We need an air cylinder whose stroke the user can set. It's for builders of small presses, clamps and feeders, whose customers now change shims at every tool change. A fitter should set any working stroke from 30 to 45 mm, to within half a millimetre, from outside with ordinary spanners. Only the depth may change; the open position has to stay put. It should give at least 1,300 N in both directions at 6 bar after friction, and move at about 300 mm/s. Supply goes up to 10 bar, and every unit gets a 15 bar proof test. At full stroke it should slow itself over at least the last 15 mm at each end, and the fitter should be able to tune that under pressure without anything flying out. A shortened stroke may land harder, but not metal on metal.

It bolts to a 15 mm plate with a 38 mm H11 centring hole and four M8 screws on a 56 mm square, each needing 8 mm of thread. The tool screws onto an M16x1.5 male thread, 32 mm long, and runs on its own guides. Hoses are G3/8, both on one side. We have an 85 mm square column, fittings apart, and 300 mm behind the mounting face with the rod in. Keep it under 2.5 kg, since it gets held overhead. Shops are dusty, 5 to 60 °C, and fitters must be able to change the seals with hand tools.

Plan on 12,000 a year at a factory cost of about €45. We have a general machine shop with presses, plastics moulding and sheet metal work, and the usual foundries, forges, extruders, platers and seal dealers within reach.

## Design

**What the force and the column leave open**

Force settles the bore, and the column caps it. The tool thread is M16, so the rod is 20 mm, which leaves a shoulder behind the thread. Among standard bores:

| Bore | Area less the rod | Force at 6 bar | Verdict |
|---|---|---|---|
| 50 | 1,649 mm² | 990 N | too weak |
| 63 | 2,803 mm² | 1,680 N, about 1,500 N after 10% friction | chosen |
| 80 | 4,712 mm² | 2,830 N | with a 2.5 mm wall the tube alone fills the 85 mm column |

The load cases are 2,803 N at 10 bar (2,803 mm² × 1 MPa) on rod and stop, and 4.2 kN parting the covers at 15 bar. The next standard stroke above 45 mm is 50.

**Where to put the stop**

| Option | Result |
|---|---|
| Spacers between tool and front cover | must be changed at each setting, and shift the open position |
| Screw through the rear cover | limits the return, so it shifts the open position; needs a pressure seal and takes the rear cushion's place |
| Threaded sleeve on a rod that also leaves the rear | limits only the advance, is set from outside; adds length and an open gap |

The sleeve wins. The second rod also makes the force equal both ways. Retracted, 267 mm lies behind the mounting face.

The sleeve runs on M16x1.5, so a sixth of a turn is 0.25 mm. Its 21 mm bore passes over the rod and only its last 11 mm is threaded. Run down, that thread meets the rod's shoulder at a 25 mm stroke. At 50.5 mm, where the piston meets the front cover, 1.5 mm of thread still shows beyond the lock nut. A polyurethane pad lands on the rear boss.

**Holding the tube, and the plate's screws**

A crimped tube cannot be opened for seals. An extruded profile with screwed covers can, but needs eight tapped holes in its ends. Four tie rods clamp a plain drawn tube, which needs none.

In a 75 mm square cover, a 68 mm tube leaves room for tie rods only in the corners, exactly where the plate wants its screws. So the tie-rod nuts are long round bodies, tapped through. The rod takes 8 mm of thread, and 10.5 mm stays free for the mounting screw under a 3 mm deep key socket. So through 15 mm of plate a 25 mm screw is too short, and a 30 mm one needs 2 to 3.5 mm of washers, or it bottoms on the tie rod. The nuts end flush with the mounting face, so that a screw clamps the plate against the nut instead of stretching the tie rod.

At 6 Nm each tie rod pulls 6 / (0.2 × 0.008) = 3.75 kN. Four give 15 kN against the 4.2 kN of the proof test. The tube's hoop stress there is 1.5 × 63 / (2 × 2.5) = 19 MPa, against a yield of about 170 MPa.

**Slowing down at the ends**

The piston carries a 25 mm spear on each side. About 20 mm before the end it enters a floating lip seal in the cover and shuts the main exhaust. The trapped air leaves through a 2 mm drilling and past a needle's cone. The needle moves 2 mm, or four turns, between shut and open. A ring nut round its neck stops it from being screwed out under pressure. On reversal the lip seal lifts and lets air in to the piston.

The main passage is an 8.5 mm drilling. At 300 mm/s the air in it moves at 300 × 2,803 / 56.7 = 14,800 mm/s, about 15 m/s against a limit of about 340 m/s, so it does not choke the cylinder.

**Joining two rods through one piston**

The rear rod's M12x1.25 stud passes through the piston into the front rod. At 25 Nm it clamps with 25 / (0.2 × 0.012) = 10.4 kN, nearly four times the working load. The rear shoulder bears on 87 mm², or 119 MPa, which calls for 6061-T6 in the piston. An O-ring under that shoulder closes the leak path along the stud. Both rods have spanner flats.

**Pieces and processes at 12,000 a year**

The €45 aim decides the covers. Milled from bar, each would start as a 75 × 75 × 51 mm block, 0.77 kg, most of it cut to chips. Die casting forms pockets, ribs and cored holes at once, and one cover serves both ends, so 24,000 a year share a die. Iron would weigh over two and a half times as much per cover.

| Piece | Material | Process | What it asks of the shape |
|---|---|---|---|
| Cover, 2 | aluminium A380 | die-cast, turned from both sides, drilled, tapped, painted | draft, ribs, 0.5 mm stock on turned faces |
| Tube | aluminium 6063-T6 | sawn drawn tube, honed, hard anodised | square ends, lead-ins for seals |
| Tie rod, 4 | steel C45 | cut wire, rolled threads, zinc | shank at the thread's pitch diameter |
| Tie nut, 8 | steel C10C | cold-formed, faced, tapped, nickel plated | shallow socket, no undercut |
| Piston | aluminium 6061-T6 | forged, turned all over | spears in one piece with it |
| Front and rear rod | steel C45 | turned, ground, hard chromed | thread reliefs, ramps behind the flats |
| Stop sleeve | steel 11SMnPb30 | turned, hexagon milled, nickel plated | short thread, open bore |
| Stop pad | TPU | injection-moulded | 1° draft, even walls |
| Wear ring | acetal | injection-moulded | split, gated off its running face |
| Needle, 2 | brass C360 | turned, socket broached | chip room under the socket |
| Retainer, 2 | steel 11SMnPb30 | turned, slotted, blackened | plain nose beyond the thread |

**What to buy**

Sintered bronze bushes 20 × 26 × 15, rod seals with wipers against the dust, piston and cushion seals, O-rings and thin M16x1.5 nuts are catalogue parts. Their grooves follow the seals' sizes; the O-rings are squeezed 20 to 23%.

**Putting it together**

1. Press the bush into each cover from inside. Fit rod seal, cushion seal and tube O-ring, then the needle and its retainer with strong thread locker.
2. Join the rods through the piston and its O-ring with medium-strength thread locker. Fit piston seal and wear ring.
3. Slide on the tube, then both covers with their ports on one side.
4. Fit tie rods and nuts and tighten crosswise.
5. Snap the pad into the sleeve; screw on sleeve and nuts. Proof-test at 15 bar, then test for leaks, stroke and cushioning.

**Check against the brief**

| Target | Verdict |
|---|---|
| 1,300 N both ways at 6 bar | met by calculation: 1,680 N, about 1,500 N after friction |
| Stroke 30 to 45 mm, set from outside | met: 25 to 50.5 mm |
| Within 0.5 mm | setting is fine enough; the pad's give under load is to be tested |
| Fixed open position | met: the piston always returns to the rear cover |
| 300 mm/s | to be tested |
| 10 bar supply, 15 bar proof | to be tested; tube and clamping have margin |
| Slowing over 15 mm at full stroke | met in length: about 20 mm at each end; softness to be tested |
| Tuning under pressure | the retainer stops the needle; its hold, with the lock that replaces the strong thread locker, is to be tested before release, at 15 bar with the needle wound hard against it |
| No metal on metal when shortened | met at the shortened end: 4.5 mm of pad lands first; the return keeps its air cushion. The pad's life is to be tested with the heaviest tool, whose mass the buyer must give |
| Plate, tool thread, ports | met, if the buyer agrees to washers under the screws: 56 mm square, 10.5 mm of free M8 thread, painted boss 38 d11 × 15, M16x1.5 × 32, G3/8 |
| 85 mm square, 300 mm behind the face | met: 75 mm and 267 mm |
| 2.5 kg | met: 2.0 kg |
| Dust, 5 to 60 °C | not yet met at 60 °C, where the tie nuts' seats may yield: their torque and flush limit must come down first; then to be tested, as is dust |
| Seals changed with hand tools | partly met: sleeve, nuts and covers come off for the main seals; the piston O-ring and the needle O-rings lie behind joints set in thread locker. The rods' is of medium strength, but the retainers' is strong and may need heat. They must change to a medium-strength one that holds at 15 bar, or to another lock. Before release a trial must show that hand tools break both joints, and that freeing the stop's lock nut with one spanner doesn't unscrew the rods |
| €45 | not costed; die-cast common covers, plain tube and catalogue seals serve it, but quotes must be added up before release |

Trade-offs and open points:

- A shortened stroke loses the advance cushion: about 15 mm of it is left at 45 mm and almost none at 30 mm, where the pad takes the blow.
- The gap under the sleeve can pinch fingers, so the host machine must guard it. The buyer is still to be asked for this.
- The rod can turn, and only air holds its position. A hanging tool would drop if the supply failed, so the host machine must hold it, which also awaits his answer.
- The nuts must be flush within 0.05 mm. At that limit a mounting screw may raise a tie rod's pull to an estimated 5.6 kN, or 100 MPa on average on the cast seat and an estimated 144 MPa at its corner, against a yield of 160 MPa. At 60 °C the aluminium outgrows the steel by 103 × 0.000012 × 40 = 0.05 mm more, which makes about 7.4 kN and 190 MPa, past the yield. The nuts' torque and the flush limit must come down before release, and a test must follow.
- The castings are not impregnated, so the leak test has to catch porous ones.

design.py (build123d, millimetres) builds the pieces and their assembly, and ends with product, the parts list, where each made piece names the folder of its shop programs. Its other words: bodies: what moves as one, the first standing still; joins: how the copies of a body hold; joints: a tree, each at 0 in the pose drawn; after: joints that move first; holds_by: the pair that keeps a setting, or hand, or load; flexible: thin and springy; stops: copies that meet at the end of a range; order: each copy with the way it comes from, and how far; show: about six seconds of the product at work; stands: false if it is held, hung or bolted down; mounted: what a wall, door or bench holds; comes_out: pulls right out; part_of: the larger machine; yearly: how many are made in a year; spec: the ratings, loads, sizes and flows of such a product.

FILE: design.py
"""Double-acting tie-rod air cylinder with a through rod and a stop sleeve: bore 63, stroke 50, adjustment 25."""
from math import radians, tan

from build123d import *


BORE, STROKE, ADJUSTMENT = 63, 50, 25
TUBE_D, TUBE_L = 68, 91
TUBE_LEAD_D, TUBE_LEAD_L = 64.2, 2  # lead-in for the seals
BREAK, FINE_BREAK = 0.5, 0.3  # chamfers of edges
POINT = tan(radians(20))  # height of a 140 degree drill point over its radius
RAMP = tan(radians(30))  # slope of the lead-ins that a chamfer mill cuts

# Cover: z = 0 is the tube's seat, the port looks to -y
COVER_W, COVER_T, CORNER_R, EDGE_R = 75, 27.5, 3, 1.5
BOSS_D, BOSS_H, BOSS_CHAMFER, HUB_D, MOUTH_D = 37.8, 15, 0.8, 40.2, 23  # painted, the boss is 38 d11 and centres a flange or foot
BOSS_Z = COVER_T + BOSS_H
SIDE_DRAFT, CORE_DRAFT, PIN_DRAFT, STOCK = 0.5, 2, 2.5, 0.5
RIM, LUG_R, POCKET_R = 3, 8.2, 2.5
FLOOR, FLOOR_R, ROOT_R = 5.5, 1, 0.8
RIB_T, RIB_Z, RIB_DRAFT, RIBS = 1.6, 23.5, 1.5, 8
PANEL_W, PANEL_H, PANEL_X, PANEL_Z, PANEL_PITCH, MARK_DEPTH = 5, 7, 24.7, 13.5, 15, 0.3
ARC_R, ARC_W, ARC_START, ARC_SPAN, ARROW_R = 7, 1, 105, 80, 1.3  # the turning arrow beside the needle
SPIGOT_D, SPIGOT_L, SPIGOT_LEAD = BORE - 0.1, 8.5, 1
RECESS_D, RECESS_Z, NOSE_D, NOSE_L = 54, 1.2, 37, 8  # the nose stands back, so air reaches the piston's face
TUBE_GROOVE_D, TUBE_GROOVE_W, TUBE_GROOVE_Z = 59.8, 2.7, -6.2
CAVITY_D, CAVITY_Z = 28, 18.5
CUSHION_GROOVE_D, CUSHION_GROOVE_W, CUSHION_GROOVE_Z = 33, 7, -6.5
ROD_GROOVE_D, ROD_GROOVE_W, ROD_GROOVE_Z = 28, 4.5, 36
BUSH_D, BUSH_L = 26, 15  # ISO 2795 bush in an H7 seat
LAND_D, LAND_Z = 21, CAVITY_Z + BUSH_L  # the shoulder that stops the bush and walls the rod seal's groove
PORT_D, PORT_PITCH, PORT_L, PORT_MOUTH = 16.66, 1.337, 15.5, 17.2  # ISO 228 G3/8: 12.5 of full thread and 3 of the tap's lead
PORT_X, PORT_Z, PORT_BOSS_R = 7, 12.5, 10.3
PORT_CORE_D, PORT_CORE_L, PASSAGE_D, PASSAGE_CORED = 15.25, 18, 8.5, 24
NEEDLE_X, NEEDLE_Z, NEEDLE_BORE, NEEDLE_MOUTH = -9, 8, 8, 10.2
NEEDLE_BOSS_R, SADDLE_Z, NEEDLE_LEAD_D = 7, 7, 8.6
NEEDLE_BORE_L, NEEDLE_TAP_L, SEAT_L, SEAT_D = 12.5, 18.5, 22, 2.5  # depths from the port face
BLEED_D, BLEED_X, BLEED_Y, DRILLED_L = 2, -10, -17.9, 30

# The needle's retainer, a slotted ring nut: z = 0 is the port face
RETAINER_M, RETAINER_PITCH, RETAINER_BORE, RETAINER_SUNK, SLOT_W, SLOT_L = 10, 0.75, 6.8, 0.3, 1.5, 0.8
RETAINER_NOSE_D, RETAINER_THREAD_END, RETAINER_TAP_L, RETAINER_SEAT = 9, 3.7, 4.85, 6

# Cushion needle, lengths from its outer end
NECK_D, NEEDLE_KEY = 6.6, 3.05
KEY_L, KEY_PILOT_D, KEY_PILOT_L = 2.5, 3.1, 3
NECK_L, COLLAR_D, COLLAR_END = 5, NEEDLE_BORE - 0.1, 9
NEEDLE_GROOVE_D, NEEDLE_GROOVE_W, NEEDLE_GROOVE_END = 5.6, 2, 8.2
NEEDLE_M, NEEDLE_PITCH, NEEDLE_THREAD_END, NEEDLE_RELIEF_D, NEEDLE_RELIEF_W = 5, 0.5, 15, 4.2, 1
STEM_D, STEM_END, TIP_D, NEEDLE_L = 3, 18, 1.5, 21
NEEDLE_OPEN, NEEDLE_SHUT = RETAINER_SEAT - NECK_L, 3  # how deep its end lies against the retainer and on the seat

# Tie rods and their nuts (6 Nm), whose free thread takes the M8 mounting screws (24 Nm).
# The nuts end flush with the mounting face within 0.05, so a screw clamps its bracket to the nut and spares the tie rod
TIE_SQUARE, TIE_D, TIE_M, TIE_PITCH, TIE_HOLE = 56, 7.14, 8, 1.25, 8.5  # 9/32 inch wire rolls up to M8
TIE_NUT_D, TIE_NUT_KEY, TIE_NUT_MOUTH, TIE_NUT_BORE = 12.8, 8.1, 9, 13
TIE_NUT_KEY_L, TIE_NUT_Z, TIE_NUT_CHAMFER, TIE_SEAT_R, TIE_ENGAGED = 3, 6, 0.4, 0.5, 8
TIE_NUT_L, TIE_L, TIE_THREAD_L = COVER_T - TIE_NUT_Z, TUBE_L + 2 * (TIE_NUT_Z + TIE_ENGAGED), TIE_ENGAGED + 1

# Piston: z = 0 is its middle
PISTON_D, PISTON_W = 62.2, TUBE_L - 2 * SPIGOT_L - STROKE
OVERSTROKE = 0.5  # the front face stands back, which puts the stroke in the middle of its +1/0 band
SPEAR_D, SPEAR_L, SPEAR_TIP_D, SPEAR_LEAD = 25, 22.5, 23.4, 1.5
SEAL_GROOVE_D, SEAL_GROOVE_W, SEAL_GROOVE_Z = 53, 4.5, -8.5
WEAR_GROOVE_D, WEAR_GROOVE_W, WEAR_GROOVE_Z = 59.7, 8.3, 0
WEAR_T, WEAR_W, WEAR_GAP = 1.5, 8, 2
REAR_SOCKET_D, GLAND_D, GLAND_L = 20.2, 16.2, 1.15  # the O-ring lies clear of the stud, and the rod's shoulder squeezes it

# Rods: z = 0 is the face that bears on the piston
ROD_D, ROD_PLAY = 20, 0.07  # the polished chrome adds 0.04, which brings the rod to f7
ROD_M, ROD_PITCH, ROD_THREAD_L, TIP_CHAMFER = 16, 1.5, 32, 1.2  # ISO 4395 rod end M16 x 1.5
RELIEF_D, RELIEF_W, ROD_LEAD_D, ROD_LEAD_L = 13.8, 2.5, 18.4, 1.5
ROD_FLATS, ROD_FLATS_L, ROD_NECK = 17, 7, 10  # the neck stays outside the boss at the end of the stroke
SHOULDER_Z = SPIGOT_L + BOSS_Z + STROKE + ROD_NECK
FRONT_ROD_L = SHOULDER_Z + ROD_THREAD_L
STUD_M, STUD_PITCH, STUD_L, STUD_PLAY, STUD_RELIEF_D, STUD_CHAMFER = 12, 1.25, 41, 0.04, 10.2, 1
STUD_TAP_L, STUD_CORE_D, STUD_CORE_L = 20, 10.8, 24
NUT_FLATS, NUT_T = 24, 8  # ISO 4035

# Stop sleeve and pad: z = 0 is the face between them
SLEEVE_D, SLEEVE_L, HEX_D, HEX_FLATS, HEX_L = 35, 41.5, 33.5, 30, 12.5
PAD_T, PAD_DRAFT = 4.5, 1
SLEEVE_BORE, SLEEVE_THREAD_L = 21, PAD_T + SLEEVE_L - ROD_NECK - ADJUSTMENT
PAD_SEAT_D, PAD_SEAT_L, PAD_COLLAR_L = 27, 5, 4.5
BARB_D, BARB_Z, BARB_GROOVE_D, BARB_GROOVE_W = 28, 2.3, 28.4, 2.5  # the barb, drawn 0.2 into the groove's edge, pulls the pad home

# The rear rod carries pad, sleeve and lock nut a full stroke clear of the boss. That gap pinches: the host machine guards it.
TIP_PROUD = 2
REAR_ROD_L = SPIGOT_L + BOSS_Z + STROKE + PAD_T + SLEEVE_L + NUT_T + TIP_PROUD

EXTENDED, LOCK_GAP, NUT_GAP, NEEDLE_SUNK = 12, 6, 2, 2
FLATS_TURN, SLEEVE_TURN, LOCK_TURN, NUT_TURN = -23, 16, 22, 60
PISTON_Z = FRONT_ROD_L + PISTON_W / 2
MIDDLE_Z = PISTON_Z - STROKE / 2 + EXTENDED
TOP_Z = PISTON_Z + PISTON_W / 2 + REAR_ROD_L
SLEEVE_Z = TOP_Z - TIP_PROUD - NUT_T - ADJUSTMENT - SLEEVE_L

UP = (Align.CENTER, Align.CENTER, Align.MIN)
PORT_FACE = Plane.XZ.offset(COVER_W / 2)
PORT, VALVE = PORT_FACE.location * Pos(PORT_X, PORT_Z), PORT_FACE.location * Pos(NEEDLE_X, NEEDLE_Z)
TIE_GRID = (TIE_SQUARE, TIE_SQUARE, 2, 2)


def turned(*profile):
    """A body of revolution about z, from (diameter, z) corners."""
    with BuildPart() as body:
        with BuildSketch(Plane.XZ):
            with BuildLine():
                Polyline([(d / 2, z) for d, z in profile], close=True)
            make_face()
        revolve(axis=Axis.Z)
    return body.part


def ring(inner, outer, z, width):
    return turned((inner, z), (outer, z), (outer, z + width), (inner, z + width))


def taper(length, angle=CORE_DRAFT):
    """What draft adds to a diameter."""
    return 2 * length * tan(radians(angle))


def core_pin(*steps, angle=PIN_DRAFT):
    """A drafted pin from z = 0 down, which leaves stock in a hole of these (diameter, depth) steps."""
    profile, top = [(0, 0)], 0
    for d, depth in steps:
        profile += [(d - STOCK, top), (d - STOCK - taper(depth + top, angle), STOCK - depth)]
        top = STOCK - depth
    return turned(*profile, (0, top))


def cover_casting():
    top, crown, end = COVER_T + STOCK, BOSS_Z + STOCK, -SPIGOT_L - STOCK
    with BuildPart() as casting:
        Box(COVER_W, COVER_W, top, align=UP)
        sides = faces().filter_by(Axis.Z, reverse=True).sort_by(Axis.Y)[1:]  # a slide forms the port face square
        draft(sides, Plane.XY, SIDE_DRAFT)
        fillet(edges().group_by(Axis.Z)[1], CORNER_R)
        fillet(edges().group_by(Axis.Z)[-1], EDGE_R)

        # pocket between the four corner lugs
        with BuildSketch(Plane.XY.offset(top)) as pocket:
            Rectangle(COVER_W - 2 * RIM, COVER_W - 2 * RIM)
            with GridLocations(TIE_SQUARE + 2 * LUG_R, TIE_SQUARE + 2 * LUG_R, 2, 2):
                RectangleRounded(4 * LUG_R, 4 * LUG_R, LUG_R, mode=Mode.SUBTRACT)
            fillet([v for v in pocket.vertices() if max(abs(v.X), abs(v.Y)) > COVER_W / 2 - RIM - 1], POCKET_R)
        extrude(amount=FLOOR - top, mode=Mode.SUBTRACT)
        walls = faces().filter_by(lambda f: abs(f.center().Z - (FLOOR + top) / 2) < 0.1)
        draft(walls, Plane.XY.offset(top), CORE_DRAFT)
        fillet(edges().filter_by_position(Axis.Z, FLOOR - 0.1, FLOOR + 0.1), FLOOR_R)

        # ribs
        root = RIB_T + taper(RIB_Z - FLOOR, RIB_DRAFT)
        for n in range(RIBS // 2):
            with BuildSketch(Plane.XZ.rotated((0, 0, n * 360 / RIBS))):
                Polygon((-root / 2, FLOOR), (root / 2, FLOOR), (RIB_T / 2, RIB_Z), (-RIB_T / 2, RIB_Z), align=None)
            extrude(amount=(COVER_W - RIM) / 2, both=True)

        # metal round the port and the needle, as far as the diagonal rib
        with BuildPart():
            with BuildSketch(PORT_FACE.offset(-RIM / 2)):
                for x, z, r in (PORT_X, PORT_Z, PORT_BOSS_R), (NEEDLE_X, NEEDLE_Z, NEEDLE_BOSS_R):
                    with Locations((x, z)):
                        Circle(r)
                left, right = NEEDLE_X - NEEDLE_BOSS_R, PORT_X + PORT_BOSS_R
                Polygon((left - 0.2, FLOOR), (right + RIM, FLOOR), (right + RIM, SADDLE_Z), (right + 0.2, SADDLE_Z),
                        (right, PORT_Z), (NEEDLE_X, PORT_Z), (left, NEEDLE_Z), align=None)
            extrude(amount=-DRILLED_L)
            split(bisect_by=Plane((0, 0, 0), z_dir=(-1, -1, 0)))

        # boss, hub, nose and spigot
        boss, foot = BOSS_D + 2 * STOCK, HUB_D + taper(top - FLOOR, RIB_DRAFT)
        add(turned((0, crown), (boss, crown), (boss + taper(BOSS_H, RIB_DRAFT), top), (HUB_D, top), (foot, FLOOR + FLOOR_R),
                   (foot + 2 * FLOOR_R, FLOOR), (TUBE_D + 2, 0), (TUBE_D + 1, -STOCK), (SPIGOT_D + 3 * STOCK, -STOCK),
                   (SPIGOT_D + 2 * STOCK, end), (RECESS_D - 1, end), (NOSE_D + 1, -NOSE_L - STOCK), (0, -NOSE_L - STOCK)))
        add(turned((NOSE_D, end), (RECESS_D, end), (RECESS_D - 1, RECESS_Z), (NOSE_D + 1, RECESS_Z)), mode=Mode.SUBTRACT)
        fillet(edges().filter_by(GeomType.CIRCLE).filter_by_position(Axis.Z, RECESS_Z - 0.01, RECESS_Z + 0.01), ROOT_R)

        # cored holes
        with Locations(Pos(0, 0, end) * Rot(180, 0, 0)):
            add(core_pin((CAVITY_D, CAVITY_Z - end), (BUSH_D, LAND_Z - end), angle=CORE_DRAFT), mode=Mode.SUBTRACT)
        with Locations((0, 0, crown)):
            add(core_pin((MOUTH_D, crown - ROD_GROOVE_Z), (LAND_D, crown - LAND_Z + 2 * STOCK)), mode=Mode.SUBTRACT)
        with Locations((0, 0, top)), GridLocations(*TIE_GRID):
            add(core_pin((TIE_NUT_BORE, top - TIE_NUT_Z)), mode=Mode.SUBTRACT)
        with Locations(PORT):
            add(core_pin((PORT_CORE_D, PORT_CORE_L), (PASSAGE_D, PASSAGE_CORED)), mode=Mode.SUBTRACT)
        with Locations(VALVE):
            add(core_pin((RETAINER_M - RETAINER_PITCH, RETAINER_SEAT), (NEEDLE_BORE - STOCK, NEEDLE_BORE_L),
                         (NEEDLE_M - NEEDLE_PITCH, SEAT_L)), mode=Mode.SUBTRACT)

        # two sunk panels and the arrow beside the needle
        with BuildSketch(PORT_FACE):
            with Locations((PANEL_X, PANEL_Z)), GridLocations(0, PANEL_PITCH, 1, 2):
                RectangleRounded(PANEL_W, PANEL_H, BREAK)
            with BuildLine(mode=Mode.PRIVATE):
                arc = CenterArc((NEEDLE_X, NEEDLE_Z), ARC_R, ARC_START, ARC_SPAN)
            SlotArc(arc, ARC_W)
            with Locations(arc @ 1):
                RegularPolygon(ARROW_R, 3, rotation=ARC_START + ARC_SPAN + 90)
        extrude(amount=-MARK_DEPTH, mode=Mode.SUBTRACT)
    return casting.part


def make_cover():
    with BuildPart() as cover:
        add(cover_casting())
        # turned from outside: mounting face, boss and mouth
        add(turned((0, BOSS_Z + 1), (2 * COVER_W, BOSS_Z + 1), (2 * COVER_W, COVER_T), (BOSS_D, COVER_T), (BOSS_D, BOSS_Z - BOSS_CHAMFER),
                   (BOSS_D - 2 * BOSS_CHAMFER, BOSS_Z), (MOUTH_D + 2 * BREAK, BOSS_Z), (MOUTH_D, BOSS_Z - BREAK),
                   (MOUTH_D, ROD_GROOVE_Z), (0, ROD_GROOVE_Z)), mode=Mode.SUBTRACT)
        # turned from inside: tube seat, spigot, nose, cavity, bush seat and its shoulder, then three seal grooves
        add(turned((0, -COVER_T), (COVER_W, -COVER_T), (TUBE_D + 4, 0), (SPIGOT_D, 0), (SPIGOT_D, SPIGOT_LEAD - SPIGOT_L),
                   (SPIGOT_D - SPIGOT_LEAD, -SPIGOT_L), (RECESS_D - 4, -SPIGOT_L), (NOSE_D + 4, -NOSE_L),
                   (CAVITY_D + 2 * BREAK, -NOSE_L), (CAVITY_D, BREAK - NOSE_L), (CAVITY_D, CAVITY_Z), (BUSH_D + BREAK, CAVITY_Z),
                   (BUSH_D, CAVITY_Z + BREAK), (BUSH_D, LAND_Z), (LAND_D, LAND_Z), (LAND_D, BOSS_Z), (0, BOSS_Z)), mode=Mode.SUBTRACT)
        add(ring(TUBE_GROOVE_D, TUBE_D, TUBE_GROOVE_Z, TUBE_GROOVE_W), mode=Mode.SUBTRACT)
        add(ring(0, CUSHION_GROOVE_D, CUSHION_GROOVE_Z, CUSHION_GROOVE_W), mode=Mode.SUBTRACT)
        add(ring(0, ROD_GROOVE_D, ROD_GROOVE_Z, ROD_GROOVE_W), mode=Mode.SUBTRACT)
        with Locations((0, 0, COVER_T)), GridLocations(*TIE_GRID):
            CounterBoreHole(TIE_HOLE / 2, TIE_NUT_BORE / 2, COVER_T - TIE_NUT_Z)
        seats = edges(Select.LAST).filter_by(GeomType.CIRCLE).filter_by_position(Axis.Z, TIE_NUT_Z - 0.01, TIE_NUT_Z + 0.01)
        fillet(seats.group_by(SortBy.RADIUS)[-1], TIE_SEAT_R)
        with Locations(PORT):  # port, and its passage to the cavity
            CounterSinkHole(PORT_D / 2, PORT_MOUTH / 2, PORT_L, 90)
            CounterBoreHole(PASSAGE_D / 2, PORT_CORE_D / 2, PORT_CORE_L, DRILLED_L)
        with Locations(VALVE):  # the retainer's thread and seat; the needle's lead-in, bore, thread, chamber and seat
            CounterSinkHole(RETAINER_M / 2, NEEDLE_MOUTH / 2, RETAINER_TAP_L, 90)
            Hole((RETAINER_M - RETAINER_PITCH) / 2, RETAINER_SEAT)
            with Locations((0, 0, -RETAINER_SEAT)):
                CounterSinkHole(NEEDLE_BORE / 2, NEEDLE_LEAD_D / 2, NEEDLE_BORE_L - RETAINER_SEAT, 60)
            Hole(NEEDLE_M / 2, NEEDLE_TAP_L)
            CounterBoreHole(SEAT_D / 2, (NEEDLE_M - NEEDLE_PITCH) / 2, SEAT_L, DRILLED_L)
        with Locations((BLEED_X, BLEED_Y)):  # bleed from the cushion room to the needle
            Hole(BLEED_D / 2, NEEDLE_Z)
    return cover.part


def make_tube():
    with BuildPart() as tube:
        Cylinder(TUBE_D / 2, TUBE_L)
        end, lead = TUBE_L / 2, TUBE_L / 2 - TUBE_LEAD_L
        add(turned((0, -end), (TUBE_LEAD_D, -end), (BORE, -lead), (BORE, lead), (TUBE_LEAD_D, end), (0, end)), mode=Mode.SUBTRACT)
    return tube.part


def make_tie_rod():
    with BuildPart() as rod:
        Cylinder(TIE_D / 2, TIE_L)
        with Locations((0, 0, -TIE_L / 2), (0, 0, TIE_L / 2 - TIE_THREAD_L)):  # rolled threads
            Cylinder(TIE_M / 2, TIE_THREAD_L, align=UP)
    return rod.part


def make_tie_nut():
    with BuildPart() as nut:
        Cylinder(TIE_NUT_D / 2, TIE_NUT_L, align=UP)
        chamfer(edges().filter_by(GeomType.CIRCLE), TIE_NUT_CHAMFER)
        with Locations((0, 0, TIE_NUT_L)):
            CounterSinkHole(TIE_M / 2, TIE_NUT_MOUTH / 2, TIE_NUT_L, 90)
        with BuildSketch(Plane.XY.offset(TIE_NUT_L)):
            RegularPolygon(TIE_NUT_KEY / 2, 6, major_radius=False)  # takes an 8 mm key, ISO 2936
        extrude(amount=-TIE_NUT_KEY_L, mode=Mode.SUBTRACT)
    return nut.part


def make_piston():
    face, tip, front = PISTON_W / 2, PISTON_W / 2 + SPEAR_L, OVERSTROKE - PISTON_W / 2
    with BuildPart() as piston:
        add(turned((STUD_M, 0), (PISTON_D, 0), (PISTON_D, face - BREAK), (PISTON_D - 2 * BREAK, face), (SPEAR_D, face),
                   (SPEAR_D, tip - SPEAR_LEAD), (SPEAR_TIP_D, tip), (ROD_D + 2 * BREAK, tip), (ROD_D, tip - BREAK),
                   (ROD_D, face), (STUD_M, face)))
        mirror(about=Plane.XY)
        add(turned((SPEAR_D, -face), (SPEAR_D, front), (PISTON_D - 2 * BREAK, front), (PISTON_D, front + BREAK),
                   (PISTON_D, -face)), mode=Mode.SUBTRACT)
        add(ring(0, REAR_SOCKET_D, face, SPEAR_L), mode=Mode.SUBTRACT)  # the rear rod is centred by its stud alone
        add(ring(0, GLAND_D, face - GLAND_L, GLAND_L), mode=Mode.SUBTRACT)
        add(ring(SEAL_GROOVE_D, BORE, SEAL_GROOVE_Z, SEAL_GROOVE_W), mode=Mode.SUBTRACT)
        add(ring(WEAR_GROOVE_D, BORE, WEAR_GROOVE_Z, WEAR_GROOVE_W), mode=Mode.SUBTRACT)
    return piston.part


def make_wear_ring():
    with BuildPart() as band:
        with BuildSketch():
            Circle(WEAR_GROOVE_D / 2 + WEAR_T)
            Circle(WEAR_GROOVE_D / 2, mode=Mode.SUBTRACT)
            Rectangle(BORE, WEAR_GAP, align=(Align.MAX, Align.CENTER), mode=Mode.SUBTRACT)
        extrude(amount=WEAR_W)
    return band.part


def rod_blank(length):
    """Ground bar with the M16 thread, its relief and four spanner flats. A cone and four ramps lead the rod seal over them."""
    d = ROD_D - ROD_PLAY
    with BuildPart() as rod:
        add(turned((0, 0), (d - 2 * FINE_BREAK, 0), (d, FINE_BREAK), (d, SHOULDER_Z - ROD_LEAD_L), (ROD_LEAD_D, SHOULDER_Z),
                   (ROD_M, SHOULDER_Z), (ROD_M, length), (0, length)))
        chamfer(edges().sort_by(Axis.Z)[-1], TIP_CHAMFER)
        add(ring(RELIEF_D, ROD_D, SHOULDER_Z, RELIEF_W), mode=Mode.SUBTRACT)
        end = SHOULDER_Z - ROD_FLATS_L
        for angle in range(0, 360, 90):
            with BuildSketch(Plane.XZ.rotated((0, 0, angle))):
                Polygon((ROD_FLATS / 2, SHOULDER_Z), (ROD_FLATS / 2, end), (ROD_LEAD_D / 2, end),
                        (ROD_D / 2, end - (ROD_D - ROD_LEAD_D) / 2 / RAMP), (ROD_D / 2, SHOULDER_Z), align=None)
            extrude(amount=ROD_D / 2, both=True, mode=Mode.SUBTRACT)
    return rod.part


def make_front_rod():
    with BuildPart() as rod:
        add(rod_blank(FRONT_ROD_L))
        add(turned((0, 0), (STUD_M + 2 * BREAK, 0), (STUD_M, BREAK), (STUD_M, STUD_TAP_L), (STUD_CORE_D, STUD_TAP_L),
                   (STUD_CORE_D, STUD_CORE_L), (0, STUD_CORE_L + POINT * STUD_CORE_D / 2)), mode=Mode.SUBTRACT)
    return rod.part


def make_rear_rod():
    with BuildPart() as rod:
        add(rod_blank(REAR_ROD_L))  # its flats lie inside the sleeve
        add(ring(0, STUD_M - STUD_PLAY, -PISTON_W, PISTON_W))
        add(ring(0, STUD_M, -STUD_L, STUD_L - PISTON_W + BREAK))
        chamfer(edges().sort_by(Axis.Z)[0], STUD_CHAMFER)
        add(ring(STUD_RELIEF_D, ROD_D, BREAK - PISTON_W, RELIEF_W), mode=Mode.SUBTRACT)
    return rod.part


def make_stop_sleeve():
    step, floor = SLEEVE_L - HEX_L, SLEEVE_L - SLEEVE_THREAD_L
    with BuildPart() as sleeve:
        with BuildSketch(Plane.XY.offset(step)):
            RegularPolygon(HEX_FLATS / 2, 6, major_radius=False)
        extrude(amount=HEX_L)
        add(turned((0, 0), (HEX_D, 0), (HEX_D, SLEEVE_L - BREAK), (HEX_D - 2 * BREAK, SLEEVE_L), (0, SLEEVE_L)), mode=Mode.INTERSECT)
        # the flats run out in arches on the round's 45 degree shoulder
        add(turned((0, 0), (SLEEVE_D - 2 * BREAK, 0), (SLEEVE_D, BREAK), (SLEEVE_D, step), (SLEEVE_D - 2 * HEX_L, SLEEVE_L), (0, SLEEVE_L)))
        add(ring(0, SLEEVE_BORE, 0, floor), mode=Mode.SUBTRACT)  # passes over the rod
        with Locations(Rot(180, 0, 0)):
            CounterSinkHole(PAD_SEAT_D / 2, PAD_SEAT_D / 2 + BREAK, PAD_SEAT_L, 90)
        add(ring(0, BARB_GROOVE_D, PAD_SEAT_L - BARB_GROOVE_W, BARB_GROOVE_W), mode=Mode.SUBTRACT)
        with Locations((0, 0, SLEEVE_L)):
            CounterSinkHole(ROD_M / 2, ROD_M / 2 + BREAK, SLEEVE_L, 90)
    return sleeve.part


def make_stop_pad():
    mouth = SLEEVE_BORE + taper(PAD_T + PAD_COLLAR_L, PAD_DRAFT)
    with BuildPart() as pad:
        add(turned((mouth, -PAD_T), (SLEEVE_D - taper(PAD_T, PAD_DRAFT), -PAD_T), (SLEEVE_D, 0), (PAD_SEAT_D, 0),
                   (PAD_SEAT_D, BARB_Z), (BARB_D, BARB_Z + FINE_BREAK), (PAD_SEAT_D - BREAK, PAD_COLLAR_L), (SLEEVE_BORE, PAD_COLLAR_L)))
        fillet(edges().group_by(Axis.Z)[0].filter_by(GeomType.CIRCLE), BREAK)
    return pad.part


def make_needle():
    c = FINE_BREAK
    with BuildPart() as needle:
        add(turned((0, -KEY_PILOT_L - POINT * KEY_PILOT_D / 2), (KEY_PILOT_D, -KEY_PILOT_L), (KEY_PILOT_D, 0),
                   (NECK_D - 2 * c, 0), (NECK_D, -c), (NECK_D, -NECK_L), (COLLAR_D, -NECK_L), (COLLAR_D, -COLLAR_END),
                   (NEEDLE_M, -COLLAR_END), (NEEDLE_M, BREAK - NEEDLE_THREAD_END), (NEEDLE_M - 2 * BREAK, -NEEDLE_THREAD_END),
                   (STEM_D, -NEEDLE_THREAD_END), (STEM_D, -STEM_END), (TIP_D, -NEEDLE_L), (0, -NEEDLE_L)))
        add(ring(NEEDLE_GROOVE_D, NEEDLE_BORE, -NEEDLE_GROOVE_END, NEEDLE_GROOVE_W), mode=Mode.SUBTRACT)
        add(ring(NEEDLE_RELIEF_D, NEEDLE_BORE, -COLLAR_END - NEEDLE_RELIEF_W, NEEDLE_RELIEF_W), mode=Mode.SUBTRACT)
        with BuildSketch():
            RegularPolygon(NEEDLE_KEY / 2, 6, major_radius=False)  # takes a 3 mm key, ISO 2936
        extrude(amount=-KEY_L, mode=Mode.SUBTRACT)
    return needle.part


def make_retainer():
    c = (RETAINER_M - RETAINER_NOSE_D) / 2
    with BuildPart() as retainer:
        add(turned((RETAINER_BORE, -RETAINER_SUNK), (RETAINER_M - 2 * FINE_BREAK, -RETAINER_SUNK), (RETAINER_M, -RETAINER_SUNK - FINE_BREAK),
                   (RETAINER_M, c - RETAINER_THREAD_END), (RETAINER_NOSE_D, -RETAINER_THREAD_END),
                   (RETAINER_NOSE_D, -RETAINER_SEAT), (RETAINER_BORE, -RETAINER_SEAT)))
        with Locations((0, 0, -RETAINER_SUNK - SLOT_L)):  # for a forked driver
            Box(2 * RETAINER_M, SLOT_W, SLOT_L, align=UP, mode=Mode.SUBTRACT)
    return retainer.part


# Bought parts. Sealing lips are drawn free, up to LIP into what they press on
LIP, SEAL_PLAY, CUSHION_LIFT = 0.5, 0.5, 1
TUBE_RING, PISTON_RING, NEEDLE_RING = (59, 2), (13, 1.5), (5.5, 1.5)  # O-rings, bore and cord


def make_thin_nut():
    with BuildPart() as nut:
        with BuildSketch():
            RegularPolygon(NUT_FLATS / 2, 6, major_radius=False)
        extrude(amount=NUT_T)
        crown = NUT_FLATS - 1
        add(turned((ROD_M, 0), (crown, 0), (crown + taper(NUT_T / 2, 60), NUT_T / 2), (crown, NUT_T), (ROD_M, NUT_T)), mode=Mode.INTERSECT)
    return nut.part


def make_bush():
    with BuildPart() as bush:
        add(ring(ROD_D, BUSH_D, 0, BUSH_L))  # sold oversize for the press fit, drawn at its fitted size
        chamfer(edges().filter_by(GeomType.CIRCLE), FINE_BREAK)
    return bush.part


def make_rod_seal():
    """Heel at z = 0, the cup open to the pressure below it, the wiper above."""
    rod, groove, h = ROD_D, ROD_GROOVE_D, ROD_GROOVE_W - SEAL_PLAY
    return turned((groove, 0), (groove + 2 * LIP, 0.6 - h), (groove - 2, -h), ((rod + groove) / 2, -h / 2), (rod + 2, -h),
                  (rod - 2 * LIP, 0.6 - h), (rod + 0.6, -0.5), (rod - LIP, 1.5), (rod + 1.4, 1.5), (rod + 2.6, 0))


def make_cushion_seal():
    """Trapped air seats its back at z = 0; incoming air lifts it off and passes through the slots."""
    h = CUSHION_GROOVE_W - CUSHION_LIFT
    with BuildPart() as seal:
        add(turned((SPEAR_D + 4, 0), (CUSHION_GROOVE_D, 0), (CUSHION_GROOVE_D, -h), (SPEAR_D + 4, -h)))
        with Locations((0, 0, -h)), PolarLocations(CUSHION_GROOVE_D / 2, 6):
            Box(6, 7, h, align=UP, mode=Mode.SUBTRACT)
        add(turned((SPEAR_D + 1, 0), (CUSHION_GROOVE_D - 2, 0), (CUSHION_GROOVE_D - 2, 1 - h), (SPEAR_D + 2, 1 - h),
                   (SPEAR_D + 1, -1.5 - h), (SPEAR_D - 2 * LIP, -1.5 - h)))
    return seal.part


def make_piston_seal():
    """Waisted two-way ring with a grease pocket between its two crests."""
    w, root = (SEAL_GROOVE_W - SEAL_PLAY) / 2, SEAL_GROOVE_D
    half = [(root - LIP, w - 0.5), (root + 1.5, w), ((root + BORE) / 2, w - 0.6), (BORE - 1.5, w), (BORE + 2 * LIP, w / 2)]
    return turned(*half, (BORE, 0), *[(d, -z) for d, z in reversed(half)])


def make_o_ring(bore, cord):
    with BuildPart() as o_ring:
        Torus((bore + cord) / 2, cord / 2)
    return o_ring.part


COVERS = [Pos(0, 0, MIDDLE_Z - TUBE_L / 2) * Rot(0, 180, 0), Pos(0, 0, MIDDLE_Z + TUBE_L / 2)]  # front, rear
VALVES = [place * VALVE for place in COVERS]

if __name__ == "__main__":
    cover, tie_rod, tie_nut, thin_nut = make_cover(), make_tie_rod(), make_tie_nut(), make_thin_nut()
    corners = list(GridLocations(*TIE_GRID))
    assembly = Compound(children=[
        *[place * cover for place in COVERS],  # Cover
        Pos(0, 0, MIDDLE_Z) * make_tube(),  # Tube-1
        *[Pos(0, 0, MIDDLE_Z) * corner * tie_rod for corner in corners],  # Tie rod
        *[corner * place * Pos(0, 0, TIE_NUT_Z) * tie_nut for place in COVERS for corner in corners],  # Tie nut
        *[place * Pos(0, 0, CAVITY_Z) * make_bush() for place in COVERS],  # Guide bush
        *[place * Pos(0, 0, ROD_GROOVE_Z + ROD_GROOVE_W) * make_rod_seal() for place in COVERS],  # Rod seal
        *[place * Pos(0, 0, CUSHION_GROOVE_Z + CUSHION_GROOVE_W) * make_cushion_seal() for place in COVERS],  # Cushion seal
        *[place * Pos(0, 0, TUBE_GROOVE_Z + TUBE_GROOVE_W / 2) * make_o_ring(*TUBE_RING) for place in COVERS],  # Tube O-ring
        *[place * Pos(0, 0, -NEEDLE_SUNK) * make_needle() for place in VALVES],  # Needle
        *[place * Pos(0, 0, NEEDLE_GROOVE_W / 2 - NEEDLE_GROOVE_END - NEEDLE_SUNK) * make_o_ring(*NEEDLE_RING) for place in VALVES],  # Needle O-ring
        *[place * make_retainer() for place in VALVES],  # Retainer
        Pos(0, 0, PISTON_Z) * make_piston(),  # Piston-1
        Pos(0, 0, PISTON_Z + SEAL_GROOVE_Z + SEAL_GROOVE_W / 2) * make_piston_seal(),  # Piston seal-1
        Pos(0, 0, PISTON_Z + WEAR_GROOVE_Z) * make_wear_ring(),  # Wear ring-1
        Pos(0, 0, PISTON_Z + (PISTON_W - GLAND_L) / 2) * make_o_ring(*PISTON_RING),  # Piston O-ring-1
        Pos(0, 0, FRONT_ROD_L) * Rot(0, 0, FLATS_TURN) * Rot(0, 180, 0) * make_front_rod(),  # Front rod-1
        Pos(0, 0, PISTON_Z + PISTON_W / 2) * make_rear_rod(),  # Rear rod-1
        Pos(0, 0, SLEEVE_Z) * Rot(0, 0, SLEEVE_TURN) * make_stop_sleeve(),  # Stop sleeve-1
        Pos(0, 0, SLEEVE_Z) * make_stop_pad(),  # Stop pad-1
        Pos(0, 0, SLEEVE_Z + SLEEVE_L + LOCK_GAP) * Rot(0, 0, LOCK_TURN) * thin_nut,  # Lock nut-1
        Pos(0, 0, ROD_THREAD_L - NUT_GAP - NUT_T) * Rot(0, 0, NUT_TURN) * thin_nut,  # Lock nut-2
    ])


def turn(mm, pitch=ROD_PITCH):
    return 360 * mm / pitch


def locked_at(stroke):
    """Sleeve and lock nut, jammed together for this stroke."""
    lift = ADJUSTMENT - STROKE + stroke
    return {"lock": turn(lift - LOCK_GAP), "adjust": turn(lift)}


def put(copies, way, travel):
    return {"put": copies if isinstance(copies, list) else [copies], "from": way, "travel": travel}


def cover_group(n, inside, outside):
    return {"group": f"cover {n}", "steps": [
        {"put": [f"Cover-{n}"]}, put(f"Guide bush-{n}", inside, 45), put(f"Rod seal-{n}", outside, 10),
        put(f"Cushion seal-{n}", inside, 10), put(f"Tube O-ring-{n}", inside, 10),
        {"group": f"needle {n}", "steps": [{"put": [f"Needle-{n}"]}, put(f"Needle O-ring-{n}", FRONT, 10)]},
        put(f"@needle {n}", FRONT, 25), put(f"Retainer-{n}", FRONT, 8)]}


ABOVE, BELOW, FRONT = [0, 0, 1], [0, 0, -1], [0, -1, 0]
NBR = {"material": "rubber NBR", "finish": "black rubber"}
FULL_STROKE = STROKE + OVERSTROKE
OUT, FULL = FULL_STROKE - EXTENDED, locked_at(FULL_STROKE)


def thread(male, d, pitch, start, end):
    ends = [p if isinstance(p, list) else [0, 0, p] for p in (start, end)]
    return {"male": male, "d": d, "pitch": pitch, "from": ends[0], "to": ends[1]}


product = {
    "name": "Adjustable-stroke air cylinder 63 x 50 - 25",
    "yearly": 12000,
    "pieces": {
        "Cover": {"folder": "cover", "material": "aluminium A380", "finish": "#333d47 paint", "threads": [
            thread(False, PORT_D, PORT_PITCH, *[[PORT_X, y - COVER_W / 2, PORT_Z] for y in (0, PORT_L)]),
            thread(False, RETAINER_M, RETAINER_PITCH, *[[NEEDLE_X, y - COVER_W / 2, NEEDLE_Z] for y in (0, RETAINER_TAP_L)]),
            thread(False, NEEDLE_M, NEEDLE_PITCH, *[[NEEDLE_X, y - COVER_W / 2, NEEDLE_Z] for y in (NEEDLE_BORE_L, NEEDLE_TAP_L)])]},
        "Tube": {"folder": "tube", "material": "aluminium 6063-T6", "finish": "aluminium"},
        "Tie rod": {"folder": "tie_rod", "material": "steel C45", "finish": "zinc steel", "threads": [
            thread(True, TIE_M, TIE_PITCH, side * TIE_L / 2, side * (TIE_L / 2 - TIE_THREAD_L)) for side in (-1, 1)]},
        "Tie nut": {"folder": "tie_nut", "material": "cold-heading steel C10C", "finish": "nickel",
                    "threads": [thread(False, TIE_M, TIE_PITCH, TIE_NUT_L - TIE_NUT_KEY_L, 0)]},
        "Piston": {"folder": "piston", "material": "aluminium 6061-T6", "finish": "aluminium"},
        "Wear ring": {"folder": "wear_ring", "material": "acetal (POM)", "finish": "white plastic", "flexible": True},
        "Front rod": {"folder": "front_rod", "material": "steel C45", "finish": "chrome", "threads": [
            thread(True, ROD_M, ROD_PITCH, FRONT_ROD_L, SHOULDER_Z), thread(False, STUD_M, STUD_PITCH, 0, STUD_TAP_L)]},
        "Rear rod": {"folder": "rear_rod", "material": "steel C45", "finish": "chrome", "threads": [
            thread(True, ROD_M, ROD_PITCH, REAR_ROD_L, SHOULDER_Z), thread(True, STUD_M, STUD_PITCH, -STUD_L, BREAK - PISTON_W)]},
        "Stop sleeve": {"folder": "stop_sleeve", "material": "free-cutting steel 11SMnPb30", "finish": "nickel",
                        "threads": [thread(False, ROD_M, ROD_PITCH, SLEEVE_L, SLEEVE_L - SLEEVE_THREAD_L)]},
        "Stop pad": {"folder": "stop_pad", "material": "TPU", "finish": "#e2e2e0 plastic"},
        "Needle": {"folder": "needle", "material": "brass C360", "finish": "brass",
                   "threads": [thread(True, NEEDLE_M, NEEDLE_PITCH, -NEEDLE_THREAD_END, -COLLAR_END)]},
        "Retainer": {"folder": "retainer", "material": "free-cutting steel 11SMnPb30", "finish": "blackened steel",
                     "threads": [thread(True, RETAINER_M, RETAINER_PITCH, -RETAINER_THREAD_END, -RETAINER_SUNK)]},
        "Lock nut": {"bought": "ISO4035 M16x1.5", "finish": "nickel"},
        "Guide bush": {"bought": "sintered bronze bush 20 x 26 x 15", "material": "sintered bronze SINT-A50, oil-soaked", "finish": "bronze", "grams": 21.5},
        "Rod seal": {"bought": "pneumatic rod seal with wiper 20 x 28 x 5.5, polyurethane u-cup, 16 bar", "material": "rubber PU",
                     "finish": "black rubber", "grams": 1.5},
        "Cushion seal": {"bought": "floating pneumatic cushion lip seal 25 x 33 x 7, NBR, 16 bar", "grams": 1.5, **NBR},
        "Piston seal": {"bought": "double-acting pneumatic piston seal 63 x 53 x 4, NBR, 16 bar", "grams": 4, **NBR},
        "Tube O-ring": {"bought": "ORING %gx%g" % TUBE_RING, **NBR},
        "Piston O-ring": {"bought": "ORING %gx%g" % PISTON_RING, **NBR},
        "Needle O-ring": {"bought": "ORING %gx%g" % NEEDLE_RING, **NBR},
    },
    "bodies": {
        "barrel": ["Tube-1"],
        "rod": ["Piston-1", "Piston seal-1", "Wear ring-1", "Piston O-ring-1", "Front rod-1", "Rear rod-1"],
        "sleeve": ["Stop sleeve-1", "Stop pad-1"],
        "lock nut": ["Lock nut-1"],
        "rod nut": ["Lock nut-2"],
        **{f"needle {n}": [f"Needle-{n}", f"Needle O-ring-{n}"] for n in (1, 2)},
    },
    "joins": [["Stop pad-1", "Stop sleeve-1", "snap"],
              ["Rear rod-1", "Front rod-1", "glue"],  # thread locker on the stud, tightened to 25 Nm
              *[[f"Retainer-{n}", f"Cover-{n}", "glue"] for n in (1, 2)],  # strong thread locker, screwed home on its shoulder with 1 Nm
              *[[f"Guide bush-{n}", f"Cover-{n}", "press"] for n in (1, 2)],
              # The cushion seal floats CUSHION_LIFT in its groove, and is drawn seated
              *[[f"{piece}-{n}", f"Cover-{n}", "snap"] for piece in ("Rod seal", "Cushion seal") for n in (1, 2)]],
    "joints": [
        {"name": "stroke", "type": "turn-slide", "on": "barrel", "moves": "rod", "at": [0, 0, PISTON_Z], "axis": BELOW,
         "range": [-EXTENDED, OUT], "after": FULL, "holds_by": ["Piston seal-1", "Tube-1"]},
        {"name": "lock", "type": "screw", "on": "rod", "moves": "lock nut", "at": [0, 0, TOP_Z], "axis": ABOVE, "pitch": ROD_PITCH,
         "range": [-turn(LOCK_GAP), turn(ADJUSTMENT - LOCK_GAP + NUT_T + TIP_PROUD)], "comes_out": True},
        {"name": "tool lock", "type": "screw", "on": "rod", "moves": "rod nut", "at": [0, 0, 0], "axis": BELOW, "pitch": ROD_PITCH,
         "range": [-turn(NUT_GAP), turn(ROD_THREAD_L - NUT_GAP)], "comes_out": True},
        # The range runs from the shortest stroke to the full one; with the nut taken away the sleeve screws off too
        {"name": "adjust", "type": "screw", "on": "rod", "moves": "sleeve", "at": [0, 0, SLEEVE_Z], "axis": ABOVE, "pitch": ROD_PITCH,
         "range": [0, FULL["adjust"]], "after": {"lock": FULL["lock"]}, "holds_by": ["Lock nut-1", "Stop sleeve-1"]},
        *[{"name": f"cushion {n}", "type": "screw", "on": "barrel", "moves": f"needle {n}", "at": list(valve.position), "axis": FRONT,
           "pitch": NEEDLE_PITCH, "range": [turn(NEEDLE_SUNK - depth, NEEDLE_PITCH) for depth in (NEEDLE_SHUT, NEEDLE_OPEN)],
           "holds_by": [f"Needle O-ring-{n}", f"Cover-{n}"]} for n, valve in enumerate(VALVES, 1)],
    ],
    "stops": [
        {"joint": "stroke.slide", "at": -EXTENDED, "between": ["Piston-1", "Cover-2"]},
        {"joint": "stroke.slide", "at": OUT, "between": ["Piston-1", "Cover-1"]},
        {"joint": "stroke.slide", "at": OUT, "between": ["Stop pad-1", "Cover-2"]},
        {"joint": "lock", "at": -turn(LOCK_GAP), "between": ["Lock nut-1", "Stop sleeve-1"]},
        {"joint": "tool lock", "at": -turn(NUT_GAP), "between": ["Lock nut-2", "Front rod-1"]},
        {"joint": "adjust", "at": 0, "between": ["Stop sleeve-1", "Rear rod-1"]},
        *[{"joint": f"cushion {n}", "at": turn(NEEDLE_SUNK - depth, NEEDLE_PITCH), "between": [f"Needle-{n}", f"{piece}-{n}"]}
          for n in (1, 2) for depth, piece in ((NEEDLE_SHUT, "Cover"), (NEEDLE_OPEN, "Retainer"))],
    ],
    "order": [
        {"put": ["Piston-1"]}, put("Piston O-ring-1", ABOVE, 30), put("Rear rod-1", ABOVE, 70), put("Front rod-1", BELOW, 30),
        put("Piston seal-1", BELOW, 160), put("Wear ring-1", ABOVE, 175), put("Tube-1", BELOW, 195),
        cover_group(1, ABOVE, BELOW), put("@cover 1", BELOW, 115), cover_group(2, BELOW, ABOVE), put("@cover 2", ABOVE, 155),
        put([f"Tie nut-{n}" for n in (1, 2, 3, 4)], BELOW, 30), put([f"Tie rod-{n}" for n in (1, 2, 3, 4)], ABOVE, 135),
        put([f"Tie nut-{n}" for n in (5, 6, 7, 8)], ABOVE, 30),
        {"group": "stop", "steps": [{"put": ["Stop sleeve-1"]}, put("Stop pad-1", BELOW, 8)]}, put("@stop", ABOVE, 100),
        put("Lock nut-1", ABOVE, 45), put("Lock nut-2", BELOW, 35),
    ],
    "show": [
        {"move": {"stroke.slide": -EXTENDED, "lock": FULL["lock"]}, "seconds": 0.8},
        {"move": FULL, "seconds": 1},
        {"move": {"stroke.slide": OUT}, "seconds": 1}, {"move": {"stroke.slide": -EXTENDED}, "seconds": 1},
        {"move": {"adjust": locked_at(STROKE - ADJUSTMENT)["adjust"]}, "seconds": 0.8},
        {"move": locked_at(STROKE - ADJUSTMENT), "seconds": 0.6},
        {"move": {"stroke.slide": STROKE - ADJUSTMENT - EXTENDED}, "seconds": 0.6}, {"move": {"stroke.slide": -EXTENDED}, "seconds": 0.6},
    ],
    "stands": False,
    "mounted": ["Cover-1"],
    "part_of": "air press",
    "spec": {
        "size": [COVER_W, COVER_W, TOP_Z],
        "grams": 2000,
        "mates": [["Cover-1", "G3/8 port"], ["Cover-2", "G3/8 port"], ["Front rod-1", "rod thread M16x1.5"],
                  *[[f"Tie nut-{n}", "M8"] for n in range(1, 9)]],
        "work": [{"drive": "stroke.slide", "by": "fluid", "out": "stroke.slide", "travel": STROKE, "newtons": 1500, "rated": 1680}],  # at 6 bar, with and without seal friction
        "loads": [{"in": "Tube-1", "bar": 10}, {"on": "Front rod-1", "newtons": 2800, "way": ABOVE},
                  {"on": "Stop sleeve-1", "newtons": 2800, "way": ABOVE}],
        "flows": [{"of": "air", "bar": 10, "in": list((place * PORT * Pos(0, 0, -2)).position), "bore": 6,
                   "out": list((place * Pos((NOSE_D + RECESS_D) / 4, 0, -SPIGOT_L - 2)).position)} for place in COVERS],
    },
}
